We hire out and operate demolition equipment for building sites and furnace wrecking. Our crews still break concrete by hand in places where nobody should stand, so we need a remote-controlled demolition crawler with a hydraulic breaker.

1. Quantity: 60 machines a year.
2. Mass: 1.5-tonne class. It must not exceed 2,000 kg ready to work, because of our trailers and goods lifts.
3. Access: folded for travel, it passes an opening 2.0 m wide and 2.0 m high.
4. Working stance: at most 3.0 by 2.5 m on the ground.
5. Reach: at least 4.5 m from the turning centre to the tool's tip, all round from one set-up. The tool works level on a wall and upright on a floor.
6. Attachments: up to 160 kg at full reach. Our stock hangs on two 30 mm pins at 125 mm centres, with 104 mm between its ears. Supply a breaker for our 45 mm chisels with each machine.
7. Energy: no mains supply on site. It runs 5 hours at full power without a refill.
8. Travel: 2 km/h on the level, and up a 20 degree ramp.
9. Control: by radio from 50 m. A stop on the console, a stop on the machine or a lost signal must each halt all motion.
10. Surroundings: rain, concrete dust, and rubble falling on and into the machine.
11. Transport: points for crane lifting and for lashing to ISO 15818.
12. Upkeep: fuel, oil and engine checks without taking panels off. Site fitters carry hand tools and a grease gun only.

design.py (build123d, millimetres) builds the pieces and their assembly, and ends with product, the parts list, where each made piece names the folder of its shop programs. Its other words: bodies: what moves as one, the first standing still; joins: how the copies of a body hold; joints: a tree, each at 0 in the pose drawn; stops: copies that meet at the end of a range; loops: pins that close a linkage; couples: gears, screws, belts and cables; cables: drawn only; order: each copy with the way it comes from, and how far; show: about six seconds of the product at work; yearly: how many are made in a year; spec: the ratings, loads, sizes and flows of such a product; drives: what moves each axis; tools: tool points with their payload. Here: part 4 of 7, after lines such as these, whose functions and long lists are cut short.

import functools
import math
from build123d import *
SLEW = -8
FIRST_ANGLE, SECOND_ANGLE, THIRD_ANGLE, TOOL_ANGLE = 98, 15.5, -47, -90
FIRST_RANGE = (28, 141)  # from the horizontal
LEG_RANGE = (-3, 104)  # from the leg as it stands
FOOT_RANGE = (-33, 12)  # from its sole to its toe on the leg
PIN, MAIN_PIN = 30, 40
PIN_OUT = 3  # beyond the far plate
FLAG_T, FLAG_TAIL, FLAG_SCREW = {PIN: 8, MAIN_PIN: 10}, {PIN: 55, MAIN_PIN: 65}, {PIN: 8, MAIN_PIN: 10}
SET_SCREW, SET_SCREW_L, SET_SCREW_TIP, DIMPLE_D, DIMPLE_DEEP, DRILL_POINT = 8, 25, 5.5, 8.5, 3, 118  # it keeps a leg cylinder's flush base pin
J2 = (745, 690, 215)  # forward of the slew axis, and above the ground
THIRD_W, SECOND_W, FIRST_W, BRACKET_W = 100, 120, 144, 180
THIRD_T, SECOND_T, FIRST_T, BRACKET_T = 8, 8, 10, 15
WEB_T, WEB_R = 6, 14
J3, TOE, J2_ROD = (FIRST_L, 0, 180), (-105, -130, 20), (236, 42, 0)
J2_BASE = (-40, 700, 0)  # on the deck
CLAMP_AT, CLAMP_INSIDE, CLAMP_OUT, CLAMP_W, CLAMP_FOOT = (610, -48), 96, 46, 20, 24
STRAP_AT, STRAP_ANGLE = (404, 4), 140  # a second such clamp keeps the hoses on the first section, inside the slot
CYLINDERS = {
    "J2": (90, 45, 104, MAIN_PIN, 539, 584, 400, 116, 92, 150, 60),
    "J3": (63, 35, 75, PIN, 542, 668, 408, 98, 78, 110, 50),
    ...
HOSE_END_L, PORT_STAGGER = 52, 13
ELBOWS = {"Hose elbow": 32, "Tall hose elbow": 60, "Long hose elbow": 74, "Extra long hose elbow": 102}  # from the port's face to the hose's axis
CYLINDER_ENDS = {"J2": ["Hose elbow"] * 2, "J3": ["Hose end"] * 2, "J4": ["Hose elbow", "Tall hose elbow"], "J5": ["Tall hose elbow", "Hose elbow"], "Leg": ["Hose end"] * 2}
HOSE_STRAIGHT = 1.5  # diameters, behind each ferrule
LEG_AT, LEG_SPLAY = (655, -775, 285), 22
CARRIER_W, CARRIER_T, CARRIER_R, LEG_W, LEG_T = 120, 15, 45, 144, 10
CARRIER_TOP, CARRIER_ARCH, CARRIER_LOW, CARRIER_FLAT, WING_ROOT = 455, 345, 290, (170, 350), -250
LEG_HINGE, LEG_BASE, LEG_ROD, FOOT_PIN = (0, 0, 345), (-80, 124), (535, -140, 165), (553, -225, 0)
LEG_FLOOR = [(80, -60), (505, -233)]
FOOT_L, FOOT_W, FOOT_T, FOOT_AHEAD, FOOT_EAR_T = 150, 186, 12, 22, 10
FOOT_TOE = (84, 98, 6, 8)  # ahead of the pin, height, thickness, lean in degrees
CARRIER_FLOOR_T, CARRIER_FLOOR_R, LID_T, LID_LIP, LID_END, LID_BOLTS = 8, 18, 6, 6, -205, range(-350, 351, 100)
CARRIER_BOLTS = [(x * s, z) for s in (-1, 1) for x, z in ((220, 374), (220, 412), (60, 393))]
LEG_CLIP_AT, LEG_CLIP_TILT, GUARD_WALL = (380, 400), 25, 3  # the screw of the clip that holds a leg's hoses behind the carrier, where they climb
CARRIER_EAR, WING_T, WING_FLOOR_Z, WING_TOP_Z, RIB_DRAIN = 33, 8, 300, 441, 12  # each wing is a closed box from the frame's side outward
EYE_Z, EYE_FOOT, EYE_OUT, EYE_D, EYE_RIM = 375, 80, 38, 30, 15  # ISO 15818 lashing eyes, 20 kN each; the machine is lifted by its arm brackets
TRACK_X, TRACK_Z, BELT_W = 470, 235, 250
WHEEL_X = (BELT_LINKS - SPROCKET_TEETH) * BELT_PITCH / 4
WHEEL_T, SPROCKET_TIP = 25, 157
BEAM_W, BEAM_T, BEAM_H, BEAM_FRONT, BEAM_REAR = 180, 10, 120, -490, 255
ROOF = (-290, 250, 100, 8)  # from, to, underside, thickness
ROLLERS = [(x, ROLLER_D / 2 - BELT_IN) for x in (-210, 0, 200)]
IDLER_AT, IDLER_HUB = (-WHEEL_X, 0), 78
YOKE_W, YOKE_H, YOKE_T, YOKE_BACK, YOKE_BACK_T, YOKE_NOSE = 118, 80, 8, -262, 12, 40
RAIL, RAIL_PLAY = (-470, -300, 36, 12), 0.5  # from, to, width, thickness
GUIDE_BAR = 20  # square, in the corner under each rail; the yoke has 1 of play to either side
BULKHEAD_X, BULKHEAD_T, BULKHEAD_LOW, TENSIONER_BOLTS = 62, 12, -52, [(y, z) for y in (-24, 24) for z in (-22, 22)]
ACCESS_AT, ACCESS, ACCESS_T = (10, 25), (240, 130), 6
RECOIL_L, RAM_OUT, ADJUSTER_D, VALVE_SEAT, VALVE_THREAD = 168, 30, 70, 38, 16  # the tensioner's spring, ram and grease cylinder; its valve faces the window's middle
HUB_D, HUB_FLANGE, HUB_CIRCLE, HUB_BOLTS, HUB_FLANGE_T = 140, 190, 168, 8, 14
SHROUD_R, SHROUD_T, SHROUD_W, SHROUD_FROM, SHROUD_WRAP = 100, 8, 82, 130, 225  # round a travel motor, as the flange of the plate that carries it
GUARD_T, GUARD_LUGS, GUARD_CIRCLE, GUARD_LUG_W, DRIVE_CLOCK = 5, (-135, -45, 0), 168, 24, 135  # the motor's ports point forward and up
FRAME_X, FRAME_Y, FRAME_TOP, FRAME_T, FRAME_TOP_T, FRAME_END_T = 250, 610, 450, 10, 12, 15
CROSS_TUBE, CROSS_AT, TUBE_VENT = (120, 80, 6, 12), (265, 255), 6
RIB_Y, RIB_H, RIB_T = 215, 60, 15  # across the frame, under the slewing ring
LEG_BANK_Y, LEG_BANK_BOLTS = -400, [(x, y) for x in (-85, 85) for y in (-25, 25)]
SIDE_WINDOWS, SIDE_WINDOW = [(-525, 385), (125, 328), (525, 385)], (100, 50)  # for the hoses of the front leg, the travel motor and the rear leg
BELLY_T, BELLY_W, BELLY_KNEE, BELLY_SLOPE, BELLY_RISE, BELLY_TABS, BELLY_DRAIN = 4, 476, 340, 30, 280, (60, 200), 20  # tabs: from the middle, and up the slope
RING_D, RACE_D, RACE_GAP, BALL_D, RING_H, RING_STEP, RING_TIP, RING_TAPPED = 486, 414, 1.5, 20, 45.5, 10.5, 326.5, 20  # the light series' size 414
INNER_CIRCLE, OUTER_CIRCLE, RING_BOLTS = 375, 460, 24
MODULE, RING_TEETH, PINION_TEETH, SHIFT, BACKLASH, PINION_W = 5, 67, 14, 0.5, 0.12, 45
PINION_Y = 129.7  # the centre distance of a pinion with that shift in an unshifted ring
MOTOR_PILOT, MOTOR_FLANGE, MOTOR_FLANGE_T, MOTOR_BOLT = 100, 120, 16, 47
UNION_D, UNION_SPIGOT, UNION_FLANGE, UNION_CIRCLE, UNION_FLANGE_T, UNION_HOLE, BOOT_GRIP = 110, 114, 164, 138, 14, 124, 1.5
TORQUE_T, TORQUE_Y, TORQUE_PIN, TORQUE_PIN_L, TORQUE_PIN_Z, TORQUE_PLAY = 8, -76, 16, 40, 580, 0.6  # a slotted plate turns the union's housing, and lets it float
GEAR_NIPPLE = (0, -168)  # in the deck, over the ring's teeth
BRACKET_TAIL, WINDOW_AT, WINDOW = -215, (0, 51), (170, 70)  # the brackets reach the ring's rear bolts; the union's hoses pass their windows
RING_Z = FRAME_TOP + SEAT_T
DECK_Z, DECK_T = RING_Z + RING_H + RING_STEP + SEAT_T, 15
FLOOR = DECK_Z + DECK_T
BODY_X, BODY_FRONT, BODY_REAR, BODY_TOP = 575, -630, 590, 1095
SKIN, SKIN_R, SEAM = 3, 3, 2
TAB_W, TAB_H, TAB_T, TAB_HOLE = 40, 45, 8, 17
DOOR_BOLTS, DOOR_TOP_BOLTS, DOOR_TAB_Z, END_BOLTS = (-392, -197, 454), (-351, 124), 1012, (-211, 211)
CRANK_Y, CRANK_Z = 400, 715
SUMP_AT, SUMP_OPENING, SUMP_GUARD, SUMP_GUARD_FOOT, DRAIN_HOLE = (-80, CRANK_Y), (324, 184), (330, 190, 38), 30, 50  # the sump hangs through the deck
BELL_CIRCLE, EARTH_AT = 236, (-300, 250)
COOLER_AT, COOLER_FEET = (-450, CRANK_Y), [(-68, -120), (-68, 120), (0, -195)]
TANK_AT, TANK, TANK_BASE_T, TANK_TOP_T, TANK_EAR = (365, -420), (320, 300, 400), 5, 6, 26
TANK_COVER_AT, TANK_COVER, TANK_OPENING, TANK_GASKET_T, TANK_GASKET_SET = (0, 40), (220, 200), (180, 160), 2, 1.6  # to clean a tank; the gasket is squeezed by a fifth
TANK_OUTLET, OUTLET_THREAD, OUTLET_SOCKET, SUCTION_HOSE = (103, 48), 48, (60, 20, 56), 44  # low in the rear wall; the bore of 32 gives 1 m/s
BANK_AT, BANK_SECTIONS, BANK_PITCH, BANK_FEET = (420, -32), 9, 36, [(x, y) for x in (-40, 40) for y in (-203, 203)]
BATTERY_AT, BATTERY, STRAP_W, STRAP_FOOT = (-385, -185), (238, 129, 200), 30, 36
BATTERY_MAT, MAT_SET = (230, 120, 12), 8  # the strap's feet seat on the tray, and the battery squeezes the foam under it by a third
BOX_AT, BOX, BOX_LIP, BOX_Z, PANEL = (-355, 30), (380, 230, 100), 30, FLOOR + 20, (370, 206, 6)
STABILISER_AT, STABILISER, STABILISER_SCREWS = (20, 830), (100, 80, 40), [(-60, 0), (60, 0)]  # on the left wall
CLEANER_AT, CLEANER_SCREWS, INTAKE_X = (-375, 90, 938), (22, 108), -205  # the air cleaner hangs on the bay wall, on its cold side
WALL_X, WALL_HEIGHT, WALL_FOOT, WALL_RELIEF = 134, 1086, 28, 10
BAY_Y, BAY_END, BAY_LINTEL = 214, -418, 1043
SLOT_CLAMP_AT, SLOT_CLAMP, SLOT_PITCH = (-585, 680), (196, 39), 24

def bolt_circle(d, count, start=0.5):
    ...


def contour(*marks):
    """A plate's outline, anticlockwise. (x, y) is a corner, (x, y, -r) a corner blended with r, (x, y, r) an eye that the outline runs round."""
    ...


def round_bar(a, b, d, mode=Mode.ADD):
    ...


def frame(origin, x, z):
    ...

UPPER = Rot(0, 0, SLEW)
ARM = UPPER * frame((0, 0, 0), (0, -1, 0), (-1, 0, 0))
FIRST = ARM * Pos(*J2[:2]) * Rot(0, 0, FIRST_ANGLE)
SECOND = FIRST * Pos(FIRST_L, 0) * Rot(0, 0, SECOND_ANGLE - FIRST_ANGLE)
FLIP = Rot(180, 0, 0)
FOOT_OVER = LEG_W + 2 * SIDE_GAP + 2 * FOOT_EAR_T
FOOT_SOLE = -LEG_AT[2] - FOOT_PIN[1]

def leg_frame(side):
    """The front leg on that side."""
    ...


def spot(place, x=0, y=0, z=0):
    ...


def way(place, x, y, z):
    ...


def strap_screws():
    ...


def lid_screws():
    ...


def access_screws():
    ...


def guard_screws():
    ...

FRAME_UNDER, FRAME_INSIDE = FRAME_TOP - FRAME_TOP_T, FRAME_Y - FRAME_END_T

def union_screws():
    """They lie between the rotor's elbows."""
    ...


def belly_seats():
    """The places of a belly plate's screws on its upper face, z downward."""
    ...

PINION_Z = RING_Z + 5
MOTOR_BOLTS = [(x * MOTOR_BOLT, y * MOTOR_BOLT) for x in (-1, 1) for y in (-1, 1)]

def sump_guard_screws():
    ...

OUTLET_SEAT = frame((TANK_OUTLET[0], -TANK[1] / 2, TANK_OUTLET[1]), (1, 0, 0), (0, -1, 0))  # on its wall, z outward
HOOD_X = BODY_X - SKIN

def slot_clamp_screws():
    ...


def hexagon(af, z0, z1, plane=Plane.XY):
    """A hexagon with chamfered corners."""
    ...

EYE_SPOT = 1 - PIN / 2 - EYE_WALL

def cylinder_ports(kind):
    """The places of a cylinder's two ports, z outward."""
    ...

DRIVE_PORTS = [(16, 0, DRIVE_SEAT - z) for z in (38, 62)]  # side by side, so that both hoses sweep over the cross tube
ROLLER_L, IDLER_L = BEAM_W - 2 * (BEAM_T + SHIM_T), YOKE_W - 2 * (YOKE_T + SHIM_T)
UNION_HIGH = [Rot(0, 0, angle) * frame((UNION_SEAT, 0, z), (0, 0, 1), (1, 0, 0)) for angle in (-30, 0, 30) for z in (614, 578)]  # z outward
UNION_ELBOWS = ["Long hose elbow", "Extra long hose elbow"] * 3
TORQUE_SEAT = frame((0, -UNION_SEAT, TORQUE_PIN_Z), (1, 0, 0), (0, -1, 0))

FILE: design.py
EXTERNAL_CIRCLIP_T = 1.5  # ring thickness
EXTERNAL_CIRCLIP_LUG = 5  # height of the lugs, across the ring
EXTERNAL_CIRCLIP_B = 3.5  # ring's width opposite the gap
EXTERNAL_CIRCLIP_HOLE = 2  # plier holes
EXTERNAL_CIRCLIP_WIDE = 4  # width of a lug, along the ring
EXTERNAL_CIRCLIP_GROOVE = 28.6  # groove diameter
EXTERNAL_CIRCLIP_GAP = 4.2  # gap between the lugs, fitted


def make_external_circlip_ring():
    inner = EXTERNAL_CIRCLIP_GROOVE / 2  # it sits on the groove's floor
    across = EXTERNAL_CIRCLIP_GAP / 2 + EXTERNAL_CIRCLIP_WIDE / 2  # from the middle to a plier hole
    with BuildPart() as ring:
        with BuildSketch() as flat:
            with Locations((0, 0.2 * EXTERNAL_CIRCLIP_B)):
                Circle(inner + 0.8 * EXTERNAL_CIRCLIP_B)  # off centre: the ring thins towards its lugs
            with Locations((-across, -0.6 * inner), (across, -0.6 * inner)):
                Rectangle(EXTERNAL_CIRCLIP_WIDE, inner + EXTERNAL_CIRCLIP_LUG, align=(Align.CENTER, Align.MAX))
            Circle(inner + EXTERNAL_CIRCLIP_LUG, mode=Mode.INTERSECT)
            Circle(inner, mode=Mode.SUBTRACT)
            Rectangle(EXTERNAL_CIRCLIP_GAP, inner + 2 * EXTERNAL_CIRCLIP_LUG, align=(Align.CENTER, Align.MAX), mode=Mode.SUBTRACT)
            fillet(flat.vertices(), 0.15 * EXTERNAL_CIRCLIP_B)
            down = math.sqrt((inner + EXTERNAL_CIRCLIP_LUG - EXTERNAL_CIRCLIP_HOLE) ** 2 - across**2)
            with Locations((-across, -down), (across, -down)):
                Circle(EXTERNAL_CIRCLIP_HOLE / 2, mode=Mode.SUBTRACT)  # for the pliers
        extrude(amount=EXTERNAL_CIRCLIP_T)
    return ring.part


EMERGENCY_STOP_D = 22  # threaded body in the hole
EMERGENCY_STOP_COLLAR = 29.5  # collar diameter
EMERGENCY_STOP_COLLAR_H = 11  # collar height
EMERGENCY_STOP_HEAD = 40  # mushroom head diameter
EMERGENCY_STOP_HEAD_H = 19  # head height
EMERGENCY_STOP_RISE = 39  # head's top above the panel, without a key
EMERGENCY_STOP_TRAVEL = 5  # travel to the latch
EMERGENCY_STOP_KEY_D = 0  # lock barrel in the head, 0 for twist release
EMERGENCY_STOP_PANEL = 2  # panel thickness that it is drawn for
EMERGENCY_STOP_MAX_PANEL = 5  # thickest panel
EMERGENCY_STOP_NUT = 29  # fixing ring diameter
EMERGENCY_STOP_NUT_H = 6  # fixing ring height
EMERGENCY_STOP_DEEP = 47  # depth behind the panel's front, without solder tabs
EMERGENCY_STOP_BLOCK_W = 10  # width of one contact block
EMERGENCY_STOP_BLOCK_L = 38  # length of the contact blocks
EMERGENCY_STOP_BLOCKS = 2  # contact blocks side by side
EMERGENCY_STOP_SCREW = 5.5  # head of a terminal screw, turned from behind (0: solder tabs)
EMERGENCY_STOP_TERM_W = 0  # solder tab's width (0: screw terminals)
EMERGENCY_STOP_TERM_T = 0  # solder tab's thickness
EMERGENCY_STOP_TERM_L = 0  # solder tab's length


def make_emergency_stop_body():
    with BuildPart() as body:
        Cylinder(EMERGENCY_STOP_COLLAR / 2, EMERGENCY_STOP_COLLAR_H, align=(Align.CENTER, Align.CENTER, Align.MIN))
        fillet(body.edges().group_by(Axis.Z)[-1], 1.2)
        Cylinder(EMERGENCY_STOP_D / 2, EMERGENCY_STOP_MAX_PANEL + EMERGENCY_STOP_NUT_H + 2, rotation=(180, 0, 0), align=(Align.CENTER, Align.CENTER, Align.MIN))
        with Locations((0, 0, EMERGENCY_STOP_COLLAR_H)):
            Cylinder(0.41 * EMERGENCY_STOP_D + 0.15, 2 * EMERGENCY_STOP_TRAVEL + 2, mode=Mode.SUBTRACT)  # the head's stem slides here
    return body.part


def make_emergency_stop_head():
    with BuildPart() as head:
        with Locations((0, 0, EMERGENCY_STOP_RISE - EMERGENCY_STOP_HEAD_H / 2)):
            Cylinder(EMERGENCY_STOP_HEAD / 2, EMERGENCY_STOP_HEAD_H)
        fillet(head.edges().group_by(Axis.Z)[-1], 0.5 * EMERGENCY_STOP_HEAD_H)
        fillet(head.edges().group_by(Axis.Z)[0], 1.5)
        with Locations((0, 0, EMERGENCY_STOP_COLLAR_H - 0.8)):
            Cylinder(0.41 * EMERGENCY_STOP_D, EMERGENCY_STOP_RISE - EMERGENCY_STOP_COLLAR_H - 2, align=(Align.CENTER, Align.CENTER, Align.MIN))
        if EMERGENCY_STOP_KEY_D:
            with Locations((0, 0, EMERGENCY_STOP_RISE - 1)):
                Cylinder(EMERGENCY_STOP_KEY_D / 2, 5, align=(Align.CENTER, Align.CENTER, Align.MIN))
            with Locations((0, 0, EMERGENCY_STOP_RISE + 4)):
                Box(2, 0.55 * EMERGENCY_STOP_KEY_D, 6, mode=Mode.SUBTRACT)  # keyway
        else:
            with BuildSketch(Plane.XY.offset(EMERGENCY_STOP_RISE)):  # arrows that show the way to turn
                for a in (0, 120, 240):
                    SlotArc(CenterArc((0, 0), 0.19 * EMERGENCY_STOP_HEAD, a, 60), 0.035 * EMERGENCY_STOP_HEAD)
                    with Locations(Location((0.19 * EMERGENCY_STOP_HEAD * math.cos(math.radians(a)), 0.19 * EMERGENCY_STOP_HEAD * math.sin(math.radians(a)), 0), (0, 0, a + 30))):
                        RegularPolygon(0.07 * EMERGENCY_STOP_HEAD, 3)
            extrude(amount=-0.7, mode=Mode.SUBTRACT)
    return head.part


def make_emergency_stop_nut():
    with BuildPart() as nut:
        with Locations((0, 0, -EMERGENCY_STOP_PANEL - EMERGENCY_STOP_NUT_H / 2)):
            Cylinder(EMERGENCY_STOP_NUT / 2, EMERGENCY_STOP_NUT_H)
            with PolarLocations(EMERGENCY_STOP_NUT / 2, 12):
                Cylinder(0.05 * EMERGENCY_STOP_NUT, EMERGENCY_STOP_NUT_H, mode=Mode.SUBTRACT)
            Cylinder(EMERGENCY_STOP_D / 2, EMERGENCY_STOP_NUT_H, mode=Mode.SUBTRACT)
    return nut.part


def make_emergency_stop_contacts():
    top = -EMERGENCY_STOP_MAX_PANEL - EMERGENCY_STOP_NUT_H - 2
    with BuildPart() as contacts:
        with Locations((0, 0, top - 3)):
            Box(EMERGENCY_STOP_COLLAR, EMERGENCY_STOP_COLLAR, 6)  # coupling on the body's end
        fillet(contacts.edges().filter_by(Axis.Z), 2)
        with Locations((0, 0, (top - 6 - EMERGENCY_STOP_DEEP) / 2)):
            with GridLocations(EMERGENCY_STOP_BLOCK_W, 0, EMERGENCY_STOP_BLOCKS, 1):
                Box(EMERGENCY_STOP_BLOCK_W - 0.3, EMERGENCY_STOP_BLOCK_L, EMERGENCY_STOP_DEEP + top - 6)
        if EMERGENCY_STOP_SCREW:
            with GridLocations(EMERGENCY_STOP_BLOCK_W, EMERGENCY_STOP_BLOCK_L, EMERGENCY_STOP_BLOCKS, 2):
                with Locations((0, 0, 8 - EMERGENCY_STOP_DEEP)):
                    Box(4.5, 12, 4.5, mode=Mode.SUBTRACT)  # the wire goes in at the block's end
            with GridLocations(EMERGENCY_STOP_BLOCK_W, EMERGENCY_STOP_BLOCK_L - 10, EMERGENCY_STOP_BLOCKS, 2):
                with Locations((0, 0, -EMERGENCY_STOP_DEEP)):
                    Cylinder(EMERGENCY_STOP_SCREW / 2 + 0.5, 6, mode=Mode.SUBTRACT)
                with Locations((0, 0, 2.2 - EMERGENCY_STOP_DEEP)):
                    Cylinder(EMERGENCY_STOP_SCREW / 2, 2.4)  # terminal screw, sunk
                with Locations((0, 0, 1 - EMERGENCY_STOP_DEEP)):
                    Box(EMERGENCY_STOP_SCREW, 1, 1.6, mode=Mode.SUBTRACT)
        else:
            with Locations((0, 0, -EMERGENCY_STOP_DEEP - EMERGENCY_STOP_TERM_L / 2)):
                with GridLocations(EMERGENCY_STOP_BLOCK_W, EMERGENCY_STOP_BLOCK_L - 1.6 * EMERGENCY_STOP_TERM_W, EMERGENCY_STOP_BLOCKS, 2):
                    Box(EMERGENCY_STOP_TERM_W, EMERGENCY_STOP_TERM_T, EMERGENCY_STOP_TERM_L)
    return contacts.part


SPRING_PIN_D = 8  # nominal diameter: that of the drilled hole
SPRING_PIN_L = 50  # length
SPRING_PIN_WALL = 1.5  # wall thickness
SPRING_PIN_CHAMFER = 1.8  # length of the tapered ends
SPRING_PIN_SLOT = 0.96  # slot width, fitted


def make_spring_pin_pin():
    with BuildPart() as pin:
        with Locations((0, 0, -SPRING_PIN_L / 2)):
            Cylinder(SPRING_PIN_D / 2, SPRING_PIN_L)
            chamfer(pin.edges().filter_by(GeomType.CIRCLE), SPRING_PIN_CHAMFER, 0.5 * SPRING_PIN_WALL)
            Cylinder(SPRING_PIN_D / 2 - SPRING_PIN_WALL, SPRING_PIN_L, mode=Mode.SUBTRACT)
        with Locations((0, -SPRING_PIN_D / 2, -SPRING_PIN_L / 2)):
            Box(SPRING_PIN_SLOT, SPRING_PIN_D, SPRING_PIN_L, mode=Mode.SUBTRACT)
    return pin.part


P_CLIP_D = 25  # diameter of the cable, pipe or hose that it holds
P_CLIP_W = 15  # width of the steel band
P_CLIP_T = 1  # thickness of the band
P_CLIP_LINER = 1.8  # thickness of the rubber under the band
P_CLIP_BEND = 1.5  # inner radius of the upper leg's bend
P_CLIP_HOLE = 6.4  # screw hole
P_CLIP_HX = 23  # from the bundle's axis to the screw
P_CLIP_END = 30  # from the bundle's axis to the legs' end
P_CLIP_RUN = 9.45  # straight rubber on the lower leg
P_CLIP_ARC = 302  # how far the rubber goes round the loop
P_CLIP_WIDE = 17.4  # width over the rubber


def make_p_clip_band():
    r, b = P_CLIP_D / 2 + P_CLIP_LINER + P_CLIP_T / 2, P_CLIP_BEND + P_CLIP_T / 2  # to the middle of the band: the loop, the upper leg's bend
    zl, zu = r + P_CLIP_T / 2, 1.5 * P_CLIP_T + 0.2
    fall = math.asin((zl - zu - b) / (r + b))
    xb = (r + b) * math.cos(fall)
    deg = math.degrees(fall)
    with BuildPart() as band:
        with BuildLine(Plane.XZ) as path:
            Line((P_CLIP_END, P_CLIP_T / 2), (0, P_CLIP_T / 2))
            CenterArc((0, zl), r, -90, -270 - deg)
            CenterArc((xb, zu + b), b, 180 - deg, 90 + deg)
            Line((xb, zu), (P_CLIP_END, zu))
        with BuildSketch(Plane(origin=(P_CLIP_END, 0, P_CLIP_T / 2), x_dir=(0, 1, 0), z_dir=(-1, 0, 0))):
            Rectangle(P_CLIP_W, P_CLIP_T)
        sweep(path=path.line)
        with Locations((P_CLIP_HX, 0)):
            Cylinder(P_CLIP_HOLE / 2, 10, mode=Mode.SUBTRACT)
        fillet(band.edges().filter_by(Axis.Z).group_by(Axis.X)[-1], 0.4 * P_CLIP_W)  # the legs' rounded ends
    return band.part


def make_p_clip_liner():
    r = P_CLIP_D / 2 + P_CLIP_LINER  # the band's inside
    zl = r + P_CLIP_T
    with BuildPart() as liner:
        with BuildSketch(Plane.YZ) as channel:  # a channel that grips the band's edges
            with Locations((0, (P_CLIP_T + P_CLIP_LINER - 0.8) / 2)):
                Rectangle(P_CLIP_WIDE, P_CLIP_T + P_CLIP_LINER + 0.8)
            with Locations((0, P_CLIP_T / 2)):
                Rectangle(P_CLIP_W + 0.1, P_CLIP_T + 0.1, mode=Mode.SUBTRACT)
            with Locations((0, -0.5)):
                Rectangle(P_CLIP_W - 4, 1.2, mode=Mode.SUBTRACT)
        extrude(amount=P_CLIP_RUN)
        revolve(channel.sketch, axis=Axis((0, 0, zl), (0, 1, 0)), revolution_arc=P_CLIP_ARC)
        split(bisect_by=Plane.XY)  # the screw presses the lips flat on the face below
    return liner.part


TORQUE_HINGE_L = 60  # length along the pin
TORQUE_HINGE_W = 60  # width, open flat
TORQUE_HINGE_T = 7  # leaf thickness
TORQUE_HINGE_K = 16  # barrel diameter
TORQUE_HINGE_PIN = 8  # pin diameter
TORQUE_HINGE_SPLIT = 37.2  # length of the fixed leaf's barrel
TORQUE_HINGE_PX = 36  # screw pitch across the pin
TORQUE_HINGE_PY = 36  # screw pitch along the pin
TORQUE_HINGE_HOLE = 6.4  # screw hole
TORQUE_HINGE_SINK = 12.8  # countersink diameter


def torque_hinge_helper(side, low, high):
    """A leaf whose barrel reaches from low to high along the pin."""
    inner = TORQUE_HINGE_K / 2 + 0.3
    with BuildPart() as leaf:
        with Locations((side * (TORQUE_HINGE_W / 2 + inner) / 2, 0, TORQUE_HINGE_T / 2)):
            Box(TORQUE_HINGE_W / 2 - inner, TORQUE_HINGE_L, TORQUE_HINGE_T)
        fillet(leaf.edges().filter_by(Axis.Z).sort_by(lambda e: side * e.center().X)[-2:], 3)
        chamfer(leaf.faces().sort_by(Axis.Z)[-1].edges().sort_by(lambda e: side * e.center().X)[1:], 0.6)
        with Locations((side * (inner + 0.1) / 2, (low + high) / 2, TORQUE_HINGE_T / 2)):
            Box(inner + 0.1, high - low, TORQUE_HINGE_T)
        with Locations(Location((0, (low + high) / 2, TORQUE_HINGE_K / 2), (90, 0, 0))):
            Cylinder(TORQUE_HINGE_K / 2, high - low)
            Cylinder(TORQUE_HINGE_PIN / 2 + 0.02, high - low, mode=Mode.SUBTRACT)
        with Locations((side * TORQUE_HINGE_PX / 2, -TORQUE_HINGE_PY / 2, TORQUE_HINGE_T), (side * TORQUE_HINGE_PX / 2, TORQUE_HINGE_PY / 2, TORQUE_HINGE_T)):
            CounterSinkHole(TORQUE_HINGE_HOLE / 2, TORQUE_HINGE_SINK / 2, counter_sink_angle=90)
    return leaf.part


def make_torque_hinge_fixed_leaf():
    with BuildPart() as leaf:
        add(torque_hinge_helper(-1, -TORQUE_HINGE_L / 2, TORQUE_HINGE_SPLIT - TORQUE_HINGE_L / 2))
        for end, d in ((TORQUE_HINGE_SPLIT - TORQUE_HINGE_L / 2, TORQUE_HINGE_K - 4), (TORQUE_HINGE_L / 2 - 0.5, TORQUE_HINGE_PIN)):  # the moving leaf rubs on its pin
            round_bar((0, -TORQUE_HINGE_L / 2, TORQUE_HINGE_K / 2), (0, end, TORQUE_HINGE_K / 2), d)
    return leaf.part


def make_torque_hinge_moving_leaf():
    return torque_hinge_helper(1, TORQUE_HINGE_SPLIT - TORQUE_HINGE_L / 2 + 0.2, TORQUE_HINGE_L / 2)


CAM_LOCK_D = 19  # barrel's thread
CAM_LOCK_FLAT = 16  # barrel across its two flats
CAM_LOCK_L = 16  # barrel length under the head
CAM_LOCK_HEAD = 23  # head diameter
CAM_LOCK_HEADH = 2.5  # head height
CAM_LOCK_PLUG = 13  # plug diameter
CAM_LOCK_AF = 22  # nut across flats
CAM_LOCK_NUT = 3  # nut thickness
CAM_LOCK_CAM = 35  # cam length from the plug's axis
CAM_LOCK_CAMW = 16  # cam width
CAM_LOCK_CAMT = 2  # cam thickness
CAM_LOCK_SCREW = 8  # cam screw's head, across flats
CAM_LOCK_KEYW = 7.5  # key blade width
CAM_LOCK_KEYL = 16  # key blade length in the plug


def make_cam_lock_barrel():
    with BuildPart() as barrel:
        Cylinder(CAM_LOCK_D / 2, CAM_LOCK_L, align=(Align.CENTER, Align.CENTER, Align.MAX))
        Box(CAM_LOCK_D, CAM_LOCK_FLAT, 2 * CAM_LOCK_L, mode=Mode.INTERSECT)
        Cylinder(CAM_LOCK_HEAD / 2, CAM_LOCK_HEADH, align=(Align.CENTER, Align.CENTER, Align.MIN))
        chamfer(barrel.edges().group_by(Axis.Z)[-1], 0.4 * CAM_LOCK_HEADH)
        Cylinder(CAM_LOCK_PLUG / 2 + 0.05, 3 * CAM_LOCK_L, mode=Mode.SUBTRACT)
    return barrel.part


def make_cam_lock_plug():
    with BuildPart() as plug:
        with Locations((0, 0, CAM_LOCK_HEADH)):
            Cylinder(CAM_LOCK_PLUG / 2, CAM_LOCK_HEADH + CAM_LOCK_L + 0.2, align=(Align.CENTER, Align.CENTER, Align.MAX))
            Box(2.3, CAM_LOCK_KEYW + 0.3, 2 * CAM_LOCK_KEYL + 1, mode=Mode.SUBTRACT)  # keyway
    return plug.part


def make_cam_lock_cam():
    root = -CAM_LOCK_L - 0.2  # its near side
    with BuildPart() as cam:
        with BuildSketch(Plane.XY.offset(root)):
            add(contour((0, 0, CAM_LOCK_CAMW / 2), (CAM_LOCK_CAM, -CAM_LOCK_CAMW / 2, -3), (CAM_LOCK_CAM, CAM_LOCK_CAMW / 2, -3)))
        extrude(amount=-CAM_LOCK_CAMT)
        add(hexagon(CAM_LOCK_SCREW, root - 5.5, root - CAM_LOCK_CAMT))  # its screw
    return cam.part


# ================================================================ Putting it together: each copy's place and body, its joins, and the order

PLACES, BODIES, JOINS, ORDER = {}, {"base": []}, [], []
JOINTS, LOOPS, COUPLES, STOPS, DRIVES, CABLES = [], [], [], [], [], []
PRESSURE, RELIEF = 18, 21  # MPa: working, and at the port reliefs
WORLD = Location()
ALONG_X, ALONG_Y = frame((0, 0, 0), (0, 1, 0), (1, 0, 0)), frame((0, 0, 0), (1, 0, 0), (0, -1, 0))  # upright plates, y up


def put(piece, body, place):
    PLACES.setdefault(piece, []).append(place)
    name = f"{piece}-{len(PLACES[piece])}"
    BODIES.setdefault(body, []).append(name)
    return name


def step(copies, towards=None, travel=0):
    copies = [copies] if isinstance(copies, str) else list(copies)
    return {"put": copies, "from": towards, "travel": travel} if towards else {"put": copies}


def group(name, *steps):
    ORDER.append({"group": name, "steps": list(steps)})
    return "@" + name


def join(these, those, how):
    JOINS.extend([a, b, how] for a in ([these] if isinstance(these, str) else these) for b in ([those] if isinstance(those, str) else those))


def weld(these, those):
    join(these, those, "weld")  # MAG; a seam that faces a running gap is chamfered and dressed flush


def screws(piece, body, face, points, travel=60):
    """Screws or nuts that bear on z = 0 of face. Screws with no lock nut are set with thread locker; from M12 up they are class 10.9."""
    return step([put(piece, body, face * Pos(*p[:2])) for p in points], way(face, 0, 0, 1), travel)


def clinched(d, sheet, face, points, travel=12, body="upper"):
    """Self-clinching nuts in a sheet of the body, standing on z = 0 of face."""
    fitting = screws(f"Clinch nut M{d}", body, face, points, travel)
    join(fitting["put"], sheet, "press")
    return fitting


def hinge(name, on, moves, place, **more):
    JOINTS.append({"name": name, "type": "hinge", "on": on, "moves": moves, "at": spot(place), "axis": way(place, 0, 0, 1), **more})


def pinned(piece, d, grip, body, link, at, colour="orange"):
    """A flag pin that goes in from the link's -z side, with its screw and grease nipple."""
    seat = link * Pos(at[0], at[1], -grip / 2) * Rot(0, 0, at[2])
    inward, outward = way(seat, 0, 0, 1), way(seat, 0, 0, -1)
    tail, screw = {(PIN, "orange"): ("Flag", "Flag screw"), (PIN, "black"): ("Black flag", "Black bolt M8x16"), (MAIN_PIN, "orange"): ("Main flag", "Main flag screw")}[d, colour]
    pin, plate = put(piece, body, seat), put(tail, body, seat * Pos(0, 0, -FLAG_T[d]))
    weld(pin, plate)
    unit = group(pin + " with flag", step(pin), step(plate, outward, 20))
    nipple = put("Grease nipple", body, seat * Pos(0, 0, grip + PIN_OUT + 3 * (piece == "Rocker pin")))
    return [step(unit, outward, grip + 20), screws(screw, body, seat * Pos(FLAG_TAIL[d], 0, -FLAG_T[d]) * FLIP, [(0, 0)], 30), step(nipple, inward, 15)]


def bushed(piece, body, tube, centre, length):
    """A flanged bush pressed into each end of a boss."""
    steps = []
    for turn in (WORLD, FLIP):
        end = centre * turn * Pos(0, 0, length / 2)
        steps.append(step(sleeve := put(piece, body, end), way(end, 0, 0, 1), 50))
        join(sleeve, tube, "press")
    return steps


def flat_web(link, span):
    """The place of a flat strip along a link: from, to, inner face."""
    return link * frame(((span[0] + span[1]) / 2, span[2], 0), (1, 0, 0), (0, 1, 0))


def lined(piece, body, place, plate):
    """A clamp with the half of its rubber that is bonded in it, and the half that is bonded on its plate."""
    out, across = way(place, 0, 0, 1), Pos(0, CLAMP_W / 2) * ALONG_Y
    if piece == "Slot clamp":
        bed, lining = (put("Slot clamp liner", body, place * half * across) for half in (Pos(0, 0, SLOT_CLAMP[1]) * FLIP, WORLD))
    else:
        bed, lining = (put(half, body, place * across) for half in ("Clamp bed", "Clamp liner"))
    join(bed, plate, "glue")
    join(lining, clamp := put(piece, body, place), "glue")
    steps = [step(clamp), step(lining, way(place, 0, 0, -1), 60)]
    if piece == "Slot clamp":
        steps.append(clinched(6, clamp, place * Pos(0, 0, SKIN), slot_clamp_screws()))
    return [step(bed, out, 30), step(group(piece.lower(), *steps), out, 60)]


def collared(plate, body, collars):
    """A plate with the collars of its cylinder pins."""
    rings = [put(piece, body, place) for piece, place in collars]
    weld(plate, rings)
    return group(plate + " with collars", step(plate), step(rings, way(collars[0][1], 0, 0, 1), 20))

def box_section(body, link, side, width, t, webs, bosses, collars):
    """Two side plates welded to their collars, webs and bosses, then line-bored and bushed. It gives the plates, the welding and the bushing."""
    near, far = (put(side, body, link * Pos(0, 0, z)) for z in (-width / 2, width / 2 - t))
    inside, across, bushing = [put(piece, body, place) for piece, place in webs], way(link, 0, 0, 1), []
    for piece, sleeve, at in bosses:
        inside.append(tube := put(piece, body, link * Pos(*at[:2])))
        bushing += bushed(sleeve, body, tube, link * Pos(*at[:2]), width)
    weld((near, far), inside)
    halves = [collared(plate, body, [(piece, link * Pos(*at[:2]) * turn * Pos(0, 0, t - width / 2)) for piece, at in collars]) for plate, turn in ((near, WORLD), (far, FLIP))]
    return near, far, [step(halves[0]), *(step(c, across, width + 10) for c in inside), step(halves[1], across, 40)], bushing


def cylinder(kind, name, on, base, to, eye, axis, turn):
    """A cylinder pinned between two bodies. It gives the group of its steps, its two copies, the barrel's frame and the hoses' ends."""
    length, closed, stroke = math.dist(base, eye), *CYLINDERS[kind][5:7]
    place = frame(base, Vector(eye) - Vector(base), axis)
    pair = [put(f"{kind} cylinder barrel", name + " barrel", place), put(f"{kind} cylinder rod", name + " rod", place * Pos(length, 0))]
    hinge(name + " barrel", on, name + " barrel", place)
    JOINTS.append({"name": name + " rod", "type": "slide", "on": name + " barrel", "moves": name + " rod", "at": eye, "axis": way(place, 1, 0, 0), "range": [closed - length, closed + stroke - length]})
    LOOPS.append({"between": [name + " rod", to], "at": eye, "axis": axis})
    ports = [place * port * Rot(0, 0, turn) for port in cylinder_ports(kind)]
    ends = CYLINDER_ENDS[kind]
    fittings = [put(piece, name + " barrel", port) for piece, port in zip(ends, ports)]
    mouths = [bend(name + " barrel", port, ELBOWS[piece]) if piece in ELBOWS else mouth(name + " barrel", port) for piece, port in zip(ends, ports)]
    steps = [step(pair), *(step(f, way(ports[0], 0, 0, 1), 50) for f in fittings)]
    if kind == "Leg":
        steps.append(screws("Grease nipple", name + " barrel", place * frame((EYE_SPOT, 0, 0), (0, 1, 0), (-1, 0, 0)), [(0, 0)], 15))
    return group(name + " cylinder", *steps), pair, place, mouths


def ram_drive(joint, kind, pair, place, pivot, speed, pulls=False):
    area = math.pi / 4 * (CYLINDERS[kind][0] ** 2 - pulls * CYLINDERS[kind][1] ** 2)
    lever = abs((place.inverse() * pivot).position.Y) / 1000
    # The lever changes along the stroke: with a tool of 160 kg the worst pose of each cylinder takes 12 to 16 of the 18 MPa
    # The brake is the cylinder's load-holding valve
    DRIVES.append({"joint": joint, "by": pair, "rated": round(PRESSURE * area * lever, -2), "peak": round(RELIEF * area * lever, -2), "speed": speed, "brake": True})


def mouth(body, place, out=HOSE_END_L):
    """Where a hose leaves a fitting that points along z of place."""
    return [body, spot(place, 0, 0, out), way(place, 0, 0, 1)]


def bend(body, place, high):
    """Where a hose leaves an elbow that stands on place."""
    return mouth(body, place * Pos(0, 0, high) * Rot(0, 90, 0))


def arriving(end):
    return [end[0], end[1], tuple(-v for v in end[2])]


def port(body, place, at, towards, out=30):
    return [body, spot(place, *(Vector(at) + Vector(towards) * out)), way(place, *towards)]


def via(body, place, *points):
    """Points (x, y, z), or (x, y, z, direction), that a hose passes."""
    return [[body, spot(place, *p[:3]), way(place, *p[3]) if len(p) > 3 else None] for p in points]


def cable(d, start, *between, end, finish="black rubber"):
    points = [list(start), *(list(p) for part in between for p in part), arriving(end)]
    for before, point, after in zip(points, points[1:], points[2:]):
        if point[2] is None:
            a, b = Vector(point[1]) - Vector(before[1]), Vector(after[1]) - Vector(point[1])
            point[2] = tuple(round(v, 4) for v in (a / a.length**2 + b / b.length**2).normalized())
    CABLES.append({"d": d, "finish": finish, "through": points})


def hose(d, start, *between, end):
    """It runs straight for a length behind each ferrule."""
    behind = lambda at: [at[0], tuple(round(p + HOSE_STRAIGHT * d * v, 4) for p, v in zip(*at[1:])), at[2]]
    cable(d, start, [behind(start)], *between, [arriving(behind(end))], end=end)


UPWARD, DOWNWARD = (0, 0, 1), (0, 0, -1)
SIDES = {"right": 1, "left": -1}
TRACKS = {name: frame((side * TRACK_X, 0, TRACK_Z), (0, 1, 0), (1, 0, 0)) for name, side in SIDES.items()}
SQUARE_TO_X = frame((0, 0, 0), (0, 0, -1), (1, 0, 0))  # a plate across a link, y as the link's


def lower_frame():
    top = put("Frame top", "base", Pos(0, 0, FRAME_UNDER))
    sides = [put("Frame side", "base", Pos(x, 0, 0) * ALONG_X) for x in (FRAME_X - FRAME_T, -FRAME_X)]
    ends = [put("Frame end", "base", Rot(0, 0, turn) * Pos(0, -FRAME_INSIDE) * ALONG_Y) for turn in (0, 180)]
    tubes = [put("Cross tube", "base", Pos(0, side * CROSS_AT[0], CROSS_AT[1])) for side in (-1, 1)]
    seat = put("Ring seat", "base", Pos(0, 0, FRAME_TOP))
    ribs = [put("Frame rib", "base", Pos(0, side * RIB_Y + RIB_T / 2, FRAME_UNDER - RIB_H / 2) * ALONG_Y) for side in (-1, 1)]
    weld(top, sides + ends + ribs + [seat])
    weld(sides, ends + ribs + tubes)
    steps = [step(top), step(ribs, DOWNWARD, 100), step(sides, DOWNWARD, 100), step(ends, DOWNWARD, 280), step(tubes, (1, 0, 0), 800), step(seat, UPWARD, 50)]
    for place in (Rot(0, 0, turn) * seat for turn in (0, 180) for seat in belly_seats()):
        weld(tab := put("Belly tab", "base", place * Pos(0, TAB_HOLE) * FLIP), sides[place.position.X < 0])
        steps.append(step(tab, way(place, 0, 0, 1), 60))
    for name, side in SIDES.items():
        track, out = TRACKS[name], (side, 0, 0)
        plates = [put(piece, "base", track * Pos(0, 0, way_out * side * (BEAM_W - BEAM_T) / 2 - BEAM_T / 2)) for piece, way_out in (("Beam inner", -1), ("Beam outer", 1))]
        railed = []
        for plate, way_out in zip(plates, (-side, side)):
            rails = [put("Yoke rail", "base", flat_web(track * Pos(0, 0, way_out * (BEAM_W / 2 - BEAM_T - RAIL[2] / 2)), (*RAIL[:2], y))) for y in (YOKE_H / 2 + RAIL_PLAY, -YOKE_H / 2 - RAIL_PLAY - RAIL[3])]
            guides = [put("Yoke guide", "base", flat_web(track * Pos(0, 0, way_out * (BEAM_W / 2 - BEAM_T - GUIDE_BAR / 2)), (*RAIL[:2], y))) for y in (YOKE_H / 2 + RAIL_PLAY - GUIDE_BAR, -YOKE_H / 2 - RAIL_PLAY)]
            weld(plate, rails + guides)
            railed.append(group(plate + " with rails", step(plate), step(rails, (-way_out, 0, 0), 50), step(guides, (-way_out, 0, 0), 50)))
        roof, bulkhead = put("Beam roof", "base", flat_web(track, ROOF)), put("Beam bulkhead", "base", track * Pos(BULKHEAD_X, 0) * SQUARE_TO_X)
        weld(plates, (roof, bulkhead))
        weld(roof, bulkhead)
        weld(plates[0], tubes)
        beam = group(name + " track beam", step(railed[0]), step(roof, out, 200), step(bulkhead, out, 200), step(railed[1], out, 100))
        axle = track * Pos(WHEEL_X, 0)
        hood = put("Drive hood", "base", axle * Pos(0, 0, -side * (BEAM_W + SHROUD_W) / 2))
        lugs = [put("Guard lug", "base", axle * Rot(0, 0, angle) * Pos(0, 0, -side * (BEAM_W / 2 + SHROUD_W - TAB_T / 2) - TAB_T / 2)) for angle in GUARD_LUGS]
        weld(hood, [plates[0], *lugs])
        steps += [step(group(name + " drive hood", step(hood), step(lugs, (-side, 0, 0), 20)), out, 100), step(beam, out, 100)]
    ORDER.append(step(group("lower frame", *steps)))
    for plate, side in zip(sides, (1, -1)):
        join(guards := [put("Side guard", "base", frame((side * FRAME_X, *at), (0, 1, 0), (side, 0, 0))) for at in SIDE_WINDOWS], plate, "snap")
        ORDER.append(step(guards, (side, 0, 0), 20))


def track_unit(name, side):
    """It gives the hub drive's two ports."""
    track, out = TRACKS[name], (side, 0, 0)
    facing = WORLD if side > 0 else FLIP
    axle, wheel, idler = track * Pos(WHEEL_X, 0) * Rot(0, 0, DRIVE_CLOCK) * facing, name + " sprocket", name + " idler"
    shaft = track * Pos(*IDLER_AT)

    def bolted(centre, length, width):
        shims = step([put("Axle shim", "base", centre * turn * Pos(0, 0, length / 2)) for turn in (WORLD, FLIP)], DOWNWARD, 100)
        return [shims, *(screws("Black bolt M16x30", "base", centre * turn * Pos(0, 0, width / 2), [(0, 0)], 40) for turn in (WORLD, FLIP))]

    # The yoke slides between its rails and guides as the belt is tensioned; here it stands where it is set
    arms = [put("Yoke side", "base", track * Pos(0, 0, z)) for z in (-YOKE_W / 2, YOKE_W / 2 - YOKE_T)]
    weld(back := put("Yoke back", "base", track * Pos(YOKE_BACK - YOKE_BACK_T, 0) * SQUARE_TO_X), arms)
    yoke, spring = group(name + " yoke", step(back), step(arms, UPWARD, 100)), put("Tensioner", "base", track * facing)
    disc = put("Idler disc", idler, shaft)
    face = track * frame((YOKE_BACK - YOKE_BACK_T, 0, 0), (0, 1, 0), (-1, 0, 0))
    front = group(idler + " in its yoke", step(spring), step(yoke, (0, -1, 0), 30), screws("Cap screw M10x25", "base", face, TENSIONER_BOLTS, 220), step([put("Idler shaft", "base", shaft), disc], (0, -1, 0), 340), *bolted(shaft, IDLER_L, YOKE_W))
    ORDER.extend([step(front, (0, -1, 0), 620), step(put("Lock nut M20", "base", track * Pos(BULKHEAD_X + BULKHEAD_T, 0) * SQUARE_TO_X), (0, 1, 0), 60)])
    ORDER.append(screws("Adjuster valve", "base", track * facing * Pos(ACCESS_AT[0], 0, VALVE_SEAT), [(0, 0)], 80))

    for k, at in enumerate(ROLLERS):
        body, centre = f"{name} roller {k + 1}", track * Pos(*at)
        ORDER.extend([step([put("Roller shaft", "base", centre), put("Roller", body, centre)], DOWNWARD, 100), *bolted(centre, ROLLER_L, BEAM_W)])
        hinge(body, "base", body, centre)

    hub = track * Pos(WHEEL_X, 0) * facing
    drive = [put("Travel drive case", "base", axle), put("Travel drive hub", wheel, hub)]
    sprocket, bolts = put("Sprocket", wheel, hub * Pos(0, 0, -WHEEL_T / 2)), bolt_circle(HUB_CIRCLE, HUB_BOLTS)
    ORDER.extend([step(drive, out, 260), {"put": [put("Cap screw M10x20", "base", axle * Pos(*at, -BEAM_W / 2) * FLIP) for at in bolts], "path": [[-side * 110, 0, 0], [0, 0, -200]]}, step(sprocket, out, 120), screws("Cap screw M10x35", wheel, hub * Pos(0, 0, WHEEL_T / 2), bolts, 90)])
    guard = track * Pos(WHEEL_X, 0, -side * (BEAM_W / 2 + SHROUD_W + GUARD_T / 2))
    ORDER.append({"put": [put("Motor guard", "base", guard * Pos(0, 0, -GUARD_T / 2))], "path": [[-side * 10, 0, 0], [0, 0, -250]]})
    ORDER.append(step([put("Black bolt M8x16", "base", guard * Pos(*at) * facing * FLIP * Pos(0, 0, GUARD_T / 2)) for at in guard_screws()], (-side, 0, 0), 25))
    cover = track * Pos(*ACCESS_AT) * facing * Pos(0, 0, BEAM_W / 2)
    ORDER.extend([step(put("Access cover", "base", cover), out, 30), screws("Black bolt M10x16", "base", cover * Pos(0, 0, ACCESS_T), access_screws())])
    belt = put("Rubber track", "base", track)  # it runs with the sprocket and turns the rollers
    ORDER.append({"put": [belt], "in_place": "wound"})  # it is endless, and is levered onto the wheels with the tensioner let down
    hinge(name + " track", "base", wheel, track * Pos(WHEEL_X, 0))
    hinge(idler, "base", idler, shaft)
    COUPLES.append({"follows": idler, "drive": name + " track", "between": [disc, sprocket], "belt": belt})
    DRIVES.append({"joint": name + " track", "by": drive, "rated": 900, "peak": 1050, "speed": 243, "brake": True})  # 2.3 km/h
    return [port("base", axle, at, (1, 0, 0)) for at in DRIVE_PORTS]


def leg_clip(side):
    """On the front carrier: under the middle of its loop, with its screw below."""
    return frame((side * LEG_CLIP_AT[0], -FRAME_Y, LEG_CLIP_AT[1]), DOWNWARD, (0, 1, 0)) * Rot(0, 0, -side * LEG_CLIP_TILT) * Pos(-P_CLIP_HX, 0)


def outriggers(end, turn):
    """A carrier with its two legs. It gives each leg's hose ends."""
    place, ahead = Rot(0, 0, turn), way(Rot(0, 0, turn), 0, -1, 0)
    legs = {name: place * leg_frame(side * (1 if turn == 0 else -1)) for name, side in SIDES.items()}
    rear, front = put("Carrier rear", "base", place), put("Carrier front", "base", place)
    floor = put("Carrier floor", "base", place * Pos(0, -FRAME_Y - CARRIER_W / 2) * ALONG_Y)
    weld(floor, (rear, front))
    steps, bushing = [step(rear), step(floor, DOWNWARD, 120), step(front, ahead, 150)], []
    middle, high = -FRAME_Y - CARRIER_W / 2, (WING_FLOOR_Z + WING_T + WING_TOP_Z) / 2
    for side in SIDES.values():
        flat = lambda z: place * Pos(0, 0, z + WING_T / 2) * Rot(0, 90 - 90 * side, 0) * Pos(0, 0, -WING_T / 2)
        rib, sole = put("Carrier rib", "base", place * Pos(side * (FRAME_X - FRAME_T / 2) - FRAME_T / 2, middle) * ALONG_X), put("Wing floor", "base", flat(WING_FLOOR_Z))
        stop, top = put("Wing end", "base", place * leg_frame(side) * Pos(LID_END - WING_T, high - LEG_AT[2]) * SQUARE_TO_X), put("Wing top", "base", flat(WING_TOP_Z))
        eye = put("Lashing eye", "base", place * frame((side * (FRAME_X - FRAME_T / 2) + CARRIER_T / 2, -FRAME_Y - CARRIER_W, EYE_Z), (0, -1, 0), (-1, 0, 0)))
        weld((rib, sole, stop, top), (rear, front))
        weld(stop, (sole, top))
        weld(rib, top)
        weld(eye, front)
        steps += [step([rib, sole], UPWARD, 180), step(stop, UPWARD, 180), step(top, UPWARD, 40), step(eye, ahead, 30)]
    for leg in legs.values():
        weld(tube := put("Carrier boss", "base", leg), (rear, front))
        steps.append(step(tube, way(leg, 0, 0, 1), 140))
        bushing += bushed("Bush", "base", tube, leg, CARRIER_W)
    for side in SIDES.values():
        clip, behind = place * leg_clip(side), way(place, 0, 1, 0)
        bushing += [step([put("Hose clip band", "base", clip), put("Hose clip liner", "base", clip)], behind, 40), screws("Cap screw M6x12", "base", clip * Pos(P_CLIP_HX, 0, 2 * P_CLIP_T + 0.2), [(0, 0)], 30)]
    ORDER.append(step(group(end + " carrier", *steps, *bushing), ahead, 100))
    bolts = [put("Bolt M16x55", "base", place * frame((-x, -FRAME_INSIDE, z), (-1, 0, 0), (0, 1, 0))) for x, z in CARRIER_BOLTS]
    ORDER.append({"put": bolts, "path": [[-170 * v for v in ahead], [0, 0, -300]]})
    nuts = [put("Lock nut M16", "base", place * Pos(x, -FRAME_Y - CARRIER_T, z) * ALONG_Y) for x, z in CARRIER_BOLTS]
    ORDER.append({"put": nuts, "path": [[40 * v for v in ahead], [0, 0, 120]]})
    ends = {}
    for name, leg in legs.items():
        body, foot, pad = f"{end} {name} leg", f"{end} {name} foot", leg * Pos(*FOOT_PIN[:2])
        (x0, y0), (x1, y1) = LEG_FLOOR
        floor = leg * frame(((x0 + x1) / 2, (y0 + y1) / 2, 0), (x1 - x0, y1 - y0, 0), (y0 - y1, x1 - x0, 0))
        near, _, welding, bushing = box_section(body, leg, "Leg side", LEG_W, LEG_T, [("Leg floor", floor), ("Leg cap", leg)], [("Leg boss", "Bush", FOOT_PIN)], [("Black collar", LEG_ROD)])
        ORDER.append(step(group(body, *welding, *bushing), way(leg, 1, 0, 0), 150))
        ORDER.extend(pinned("Black long pin", PIN, LEG_W, body, leg, LEG_HINGE, "black"))
        hinge(body, "base", body, leg, range=LEG_RANGE)
        unit, pair, barrel, mouths = cylinder("Leg", body, "base", spot(leg, *LEG_BASE), body, spot(leg, *LEG_ROD[:2]), way(leg, 0, 0, 1), 0)
        ORDER.append({"put": [unit], "path": [[60 * v for v in way(barrel, -1, 0, 0)], [250 * v for v in way(barrel, 0, 1, 0)]]})
        base_pin = leg * Pos(*LEG_BASE) * Rot(0, 0 if Vector(way(leg, 0, 0, 1)).dot(Vector(ahead)) > 0 else 180, 0)
        tip = PIN / 2 - DIMPLE_DEEP - (DIMPLE_D - SET_SCREW_TIP) / 2 / math.tan(math.radians(DRILL_POINT / 2))
        ORDER.append(step(put("Leg base pin", "base", base_pin), way(base_pin, 0, 0, 1), CARRIER_W + 20))
        ORDER.append(screws("Set screw", "base", base_pin * frame((0, tip + SET_SCREW_L, (CARRIER_W - CARRIER_T) / 2), (1, 0, 0), (0, 1, 0)), [(0, 0)], 30))
        ORDER.extend(pinned("Black long pin", PIN, LEG_W, body, leg, LEG_ROD, "black"))
        ram_drive(body, "Leg", pair, barrel, leg, 25)
        ahead_of_pin, high, t, lean = FOOT_TOE
        sole = put("Foot sole", foot, pad * frame((FOOT_AHEAD, FOOT_SOLE, 0), (1, 0, 0), (0, 1, 0)))
        ears = [put("Foot ear", foot, pad * Pos(0, 0, z)) for z in (-FOOT_OVER / 2, FOOT_OVER / 2 - FOOT_EAR_T)]
        toe = put("Foot toe", foot, pad * Pos(ahead_of_pin - t, FOOT_SOLE + FOOT_T) * Rot(0, 0, lean) * frame((0, high / 2, 0), (0, 1, 0), (1, 0, 0)))
        weld(sole, ears + [toe])
        weld(toe, ears)
        ORDER.append(step(group(foot, step(sole), step(ears, UPWARD, 50), step(toe, UPWARD, 130)), way(leg, 1, -0.3, 0), 160))
        ORDER.extend(pinned("Pad pin", PIN, FOOT_OVER, foot, leg, FOOT_PIN, "black"))
        hinge(foot, body, foot, pad, range=FOOT_RANGE, after={body: 30}, holds_by="load")
        STOPS.extend({"joint": foot, "at": at, "between": [plate, near]} for at, plate in zip(FOOT_RANGE, (sole, toe)))
        ends[name] = mouths
    ORDER.extend([step(put("Carrier lid", "base", place * Pos(0, 0, CARRIER_TOP)), UPWARD, 50), screws("Black bolt M8x16", "base", place * Pos(0, 0, CARRIER_TOP + LID_T), lid_screws())])
    return ends


LEG_BANK = Pos(0, LEG_BANK_Y, FRAME_UNDER) * frame((0, 0, 0), (0, 1, 0), (0, 0, -1))
ON_DECK = UPPER * Pos(0, 0, FLOOR)
MOTOR, ENGINE, COOLER, BANK = ON_DECK * Pos(0, PINION_Y), UPPER * Pos(0, CRANK_Y, CRANK_Z), ON_DECK * Pos(*COOLER_AT), ON_DECK * Pos(*BANK_AT)
TANKS = {"oil": ON_DECK * Pos(*TANK_AT), "fuel": ON_DECK * Pos(-TANK_AT[0], TANK_AT[1])}
TANK_COVERS = {kind: tank * Pos(*TANK_COVER_AT, TANK_BASE_T + TANK[2] + TANK_GASKET_SET + TANK_TOP_T) for kind, tank in TANKS.items()}
STRAINER = TANKS["oil"] * Rot(0, 0, 180) * Pos(0, 0, TANK_BASE_T) * OUTLET_SEAT * Pos(0, 0, OUTLET_SOCKET[1])
BOX_PLACE, BATTERY_PLACE = UPPER * Pos(*BOX_AT, BOX_Z), ON_DECK * Pos(*BATTERY_AT, SKIN + MAT_SET)
ON_PANEL, EARTH_LUG = BOX_PLACE * Pos(0, 0, SKIN + PANEL[2]), ON_DECK * Pos(*EARTH_AT)
REAR_WALL = UPPER * frame((0, BODY_REAR, 0), (-1, 0, 0), (0, 1, 0))
NEAR, FAR = way(ARM, 0, 0, -1), way(ARM, 0, 0, 1)
STRAP, CLAMP = FIRST * Pos(*STRAP_AT, -FIRST_W / 2) * Rot(0, 0, STRAP_ANGLE) * FLIP, SECOND * frame((*CLAMP_AT, -SECOND_W / 2), (0, 1, 0), DOWNWARD)
IN_SLOT = UPPER * frame((WALL_X, *SLOT_CLAMP_AT), UPWARD, (-1, 0, 0))
RIGHT_WALL, LEFT_WALL, BAY_WALL = UPPER * Pos(WALL_X, 0) * ALONG_X, UPPER * Pos(-WALL_X - SKIN, 0) * ALONG_X, UPPER * Pos(0, BAY_Y + SKIN) * ALONG_Y
STABILISER_PLACE, CLEANER = LEFT_WALL * Pos(*STABILISER_AT) * FLIP, UPPER * Pos(*CLEANER_AT)


def slew_and_deck():
    ORDER.extend([{"put": [put("Leg valve bank", "base", LEG_BANK)], "path": [[0, 0, -20], [0, -60, 0], [0, 0, -250]]}, screws("Bolt M10x25", "base", Pos(0, LEG_BANK_Y, FRAME_TOP), LEG_BANK_BOLTS)])
    deck, ring_seat = put("Deck", "upper", UPPER * Pos(0, 0, DECK_Z)), put("Deck seat", "upper", UPPER * Pos(0, 0, DECK_Z) * FLIP)
    brackets = [put("Arm bracket", "upper", ARM * Pos(0, 0, z)) for z in (-BRACKET_W / 2, BRACKET_W / 2 - BRACKET_T)]
    uprights = [collared(plate, "upper", [("Bracket collar", ARM * Pos(*J2_BASE[:2]) * turn * Pos(0, 0, BRACKET_T - BRACKET_W / 2))]) for plate, turn in zip(brackets, (WORLD, FLIP))]
    fork = put("Torque plate", "upper", ON_DECK * Pos(0, TORQUE_Y) * ALONG_Y)
    seats = [Pos(side * HOOD_X, y) * Rot(0, 0, -90 * side) for side in (1, -1) for y in DOOR_BOLTS]
    seats += [Pos(x, y) * Rot(0, 0, turn) for y, turn in ((BODY_FRONT + SKIN, 180), (BODY_REAR - SKIN, 0)) for x in END_BOLTS]
    tabs = [put("Deck tab", "upper", ON_DECK * seat * ALONG_Y) for seat in seats]
    weld(deck, [ring_seat, fork, *brackets])
    weld(tabs, deck)
    steps = [step(deck), step(ring_seat, DOWNWARD, 30), *(step(upright, UPWARD, 50) for upright in uprights), step([fork, *tabs], UPWARD, 50), screws("Grease nipple", "upper", ON_DECK, [GEAR_NIPPLE], 15)]
    for bracket, turn in zip(brackets, (FLIP, WORLD)):
        window = ARM * Pos(WINDOW_AT[0], FLOOR + WINDOW_AT[1]) * turn * Pos(0, 0, BRACKET_W / 2)
        join(guard := put("Window guard", "upper", window), bracket, "snap")
        steps.append(step(guard, way(window, 0, 0, 1), 30))
    pan = UPPER * Pos(*SUMP_AT, DECK_Z) * FLIP
    steps += [step(put("Sump guard", "upper", pan), DOWNWARD, 30), screws("Black bolt M8x16", "upper", pan * Pos(0, 0, SKIN), sump_guard_screws())]
    # Both rings are screwed from below, so that every screw can be retightened: the outer one's by the key holes in the frame's top, as the body is slewed
    ring, below = put("Slewing ring inner race", "base", Pos(0, 0, RING_Z)), UPPER * Pos(0, 0, RING_Z + RING_STEP) * FLIP
    steps += [step([ring, put("Slewing ring outer race", "upper", UPPER * Pos(0, 0, RING_Z))], DOWNWARD, 80), screws("Cap screw M12x70", "upper", below, bolt_circle(OUTER_CIRCLE, RING_BOLTS, 0), 90)]
    ORDER.extend([step(group("deck", *steps), UPWARD, 150), screws("Cap screw M12x40", "base", Pos(0, 0, FRAME_UNDER) * FLIP, bolt_circle(INNER_CIRCLE, RING_BOLTS, 0), 50)])
    ORDER.append(step([put("Rotary union rotor", "base", WORLD), put("Rotary union housing", "upper", UPPER)], DOWNWARD, 450))
    ORDER.append(screws("Cap screw M10x25", "base", Pos(0, 0, FRAME_UNDER - UNION_FLANGE_T) * FLIP, [(x, -y) for x, y in union_screws()]))
    join(boot := put("Union boot", "upper", ON_DECK), deck, "snap")
    ORDER.extend([step(boot, UPWARD, 130), screws("Torque pin", "upper", UPPER * TORQUE_SEAT, [(0, 0)], 70)])
    ORDER.extend(screws(piece, "upper", UPPER * seat, [(0, 0)]) for piece, seat in zip(UNION_ELBOWS, UNION_HIGH))
    for turn in (0, 180):
        half = Rot(0, 0, turn)
        ORDER.append(step(put("Belly plate", "base", half), DOWNWARD, 60))
        ORDER.extend(screws("Cover screw", "base", half * seat * Pos(0, 0, BELLY_T), [(0, 0)], 30) for seat in belly_seats())
    meshed = MOTOR * Rot(0, 0, 90 - SLEW * RING_TEETH / PINION_TEETH)
    motor = [put("Slew motor case", "upper", MOTOR), put("Slew motor shaft", "slew pinion", meshed)]
    end = meshed * Pos(0, 0, PINION_Z - FLOOR)
    pinion, washer = put("Slew pinion", "slew pinion", end), put("Pinion washer", "slew pinion", end * FLIP)
    unit = group("slew drive", step(motor), step(pinion, DOWNWARD, 60), step(washer, DOWNWARD, 20), screws("Cap screw M8x20", "slew pinion", end * FLIP * Pos(0, 0, WEB_T), [(0, 0)], 30))
    ORDER.extend([{"put": [unit], "path": [[0, 0, 100], [10 * v for v in way(UPPER, 0, 1, 0)], [0, 0, 220]]}, screws("Cap screw M12x30", "upper", MOTOR * Pos(0, 0, MOTOR_FLANGE_T), MOTOR_BOLTS, 260)])
    hinge("slew", "base", "upper", Pos(0, 0, RING_Z + RING_H / 2))
    hinge("slew pinion", "upper", "slew pinion", MOTOR)
    COUPLES.append({"follows": "slew pinion", "drive": "slew", "ratio": -RING_TEETH / PINION_TEETH, "between": [pinion, ring]})
    DRIVES.append({"joint": "slew", "by": motor, "rated": 2450, "peak": 2850, "speed": 30, "brake": True})  # 550 and 640 N m x 67 / 14, less the mesh's loss


def first_section():
    unit, pair, barrel, mouths = cylinder("J2", "J2", "upper", spot(ARM, *J2_BASE[:2]), "first", spot(FIRST, *J2_ROD[:2]), FAR, -90)
    ORDER.extend([step(unit, UPWARD, 200), *pinned("Foot pivot pin", MAIN_PIN, BRACKET_W, "upper", ARM, J2_BASE)])
    near, _, welding, bushing = box_section("first", FIRST, "First side", FIRST_W, FIRST_T, [("First web", FIRST), ("First back", FIRST)], [("First boss", "Main bush", (0, 0))], [("Pin collar", TOE), ("Main collar", J2_ROD)])
    weld("First web-1", ("First boss-1", "First back-1"))
    ORDER.append(step(group("first section", *welding, *bushing), way(ARM, 1, 0.15, 0), 300))
    ORDER.append(step([put("Pivot shim", "upper", ARM * Pos(*J2[:2]) * turn * Pos(0, 0, BRACKET_T - BRACKET_W / 2)) for turn in (WORLD, FLIP)], way(ARM, 1, 0, 0), 100))
    ORDER.extend(pinned("Foot pivot pin", MAIN_PIN, BRACKET_W, "upper", ARM, J2) + pinned("Main pin", MAIN_PIN, FIRST_W, "first", FIRST, J2_ROD))
    ORDER.extend([*lined("Hose strap", "first", STRAP, near), screws("Black bolt M8x12", "first", FIRST * Pos(0, 0, -FIRST_W / 2 - SKIN) * FLIP, [(x, -y) for x, y in strap_screws()], 70)])
    hinge("J2", "upper", "first", FIRST, range=[a - FIRST_ANGLE for a in FIRST_RANGE])
    ram_drive("J2", "J2", pair, barrel, FIRST, 20, pulls=True)
    return mouths
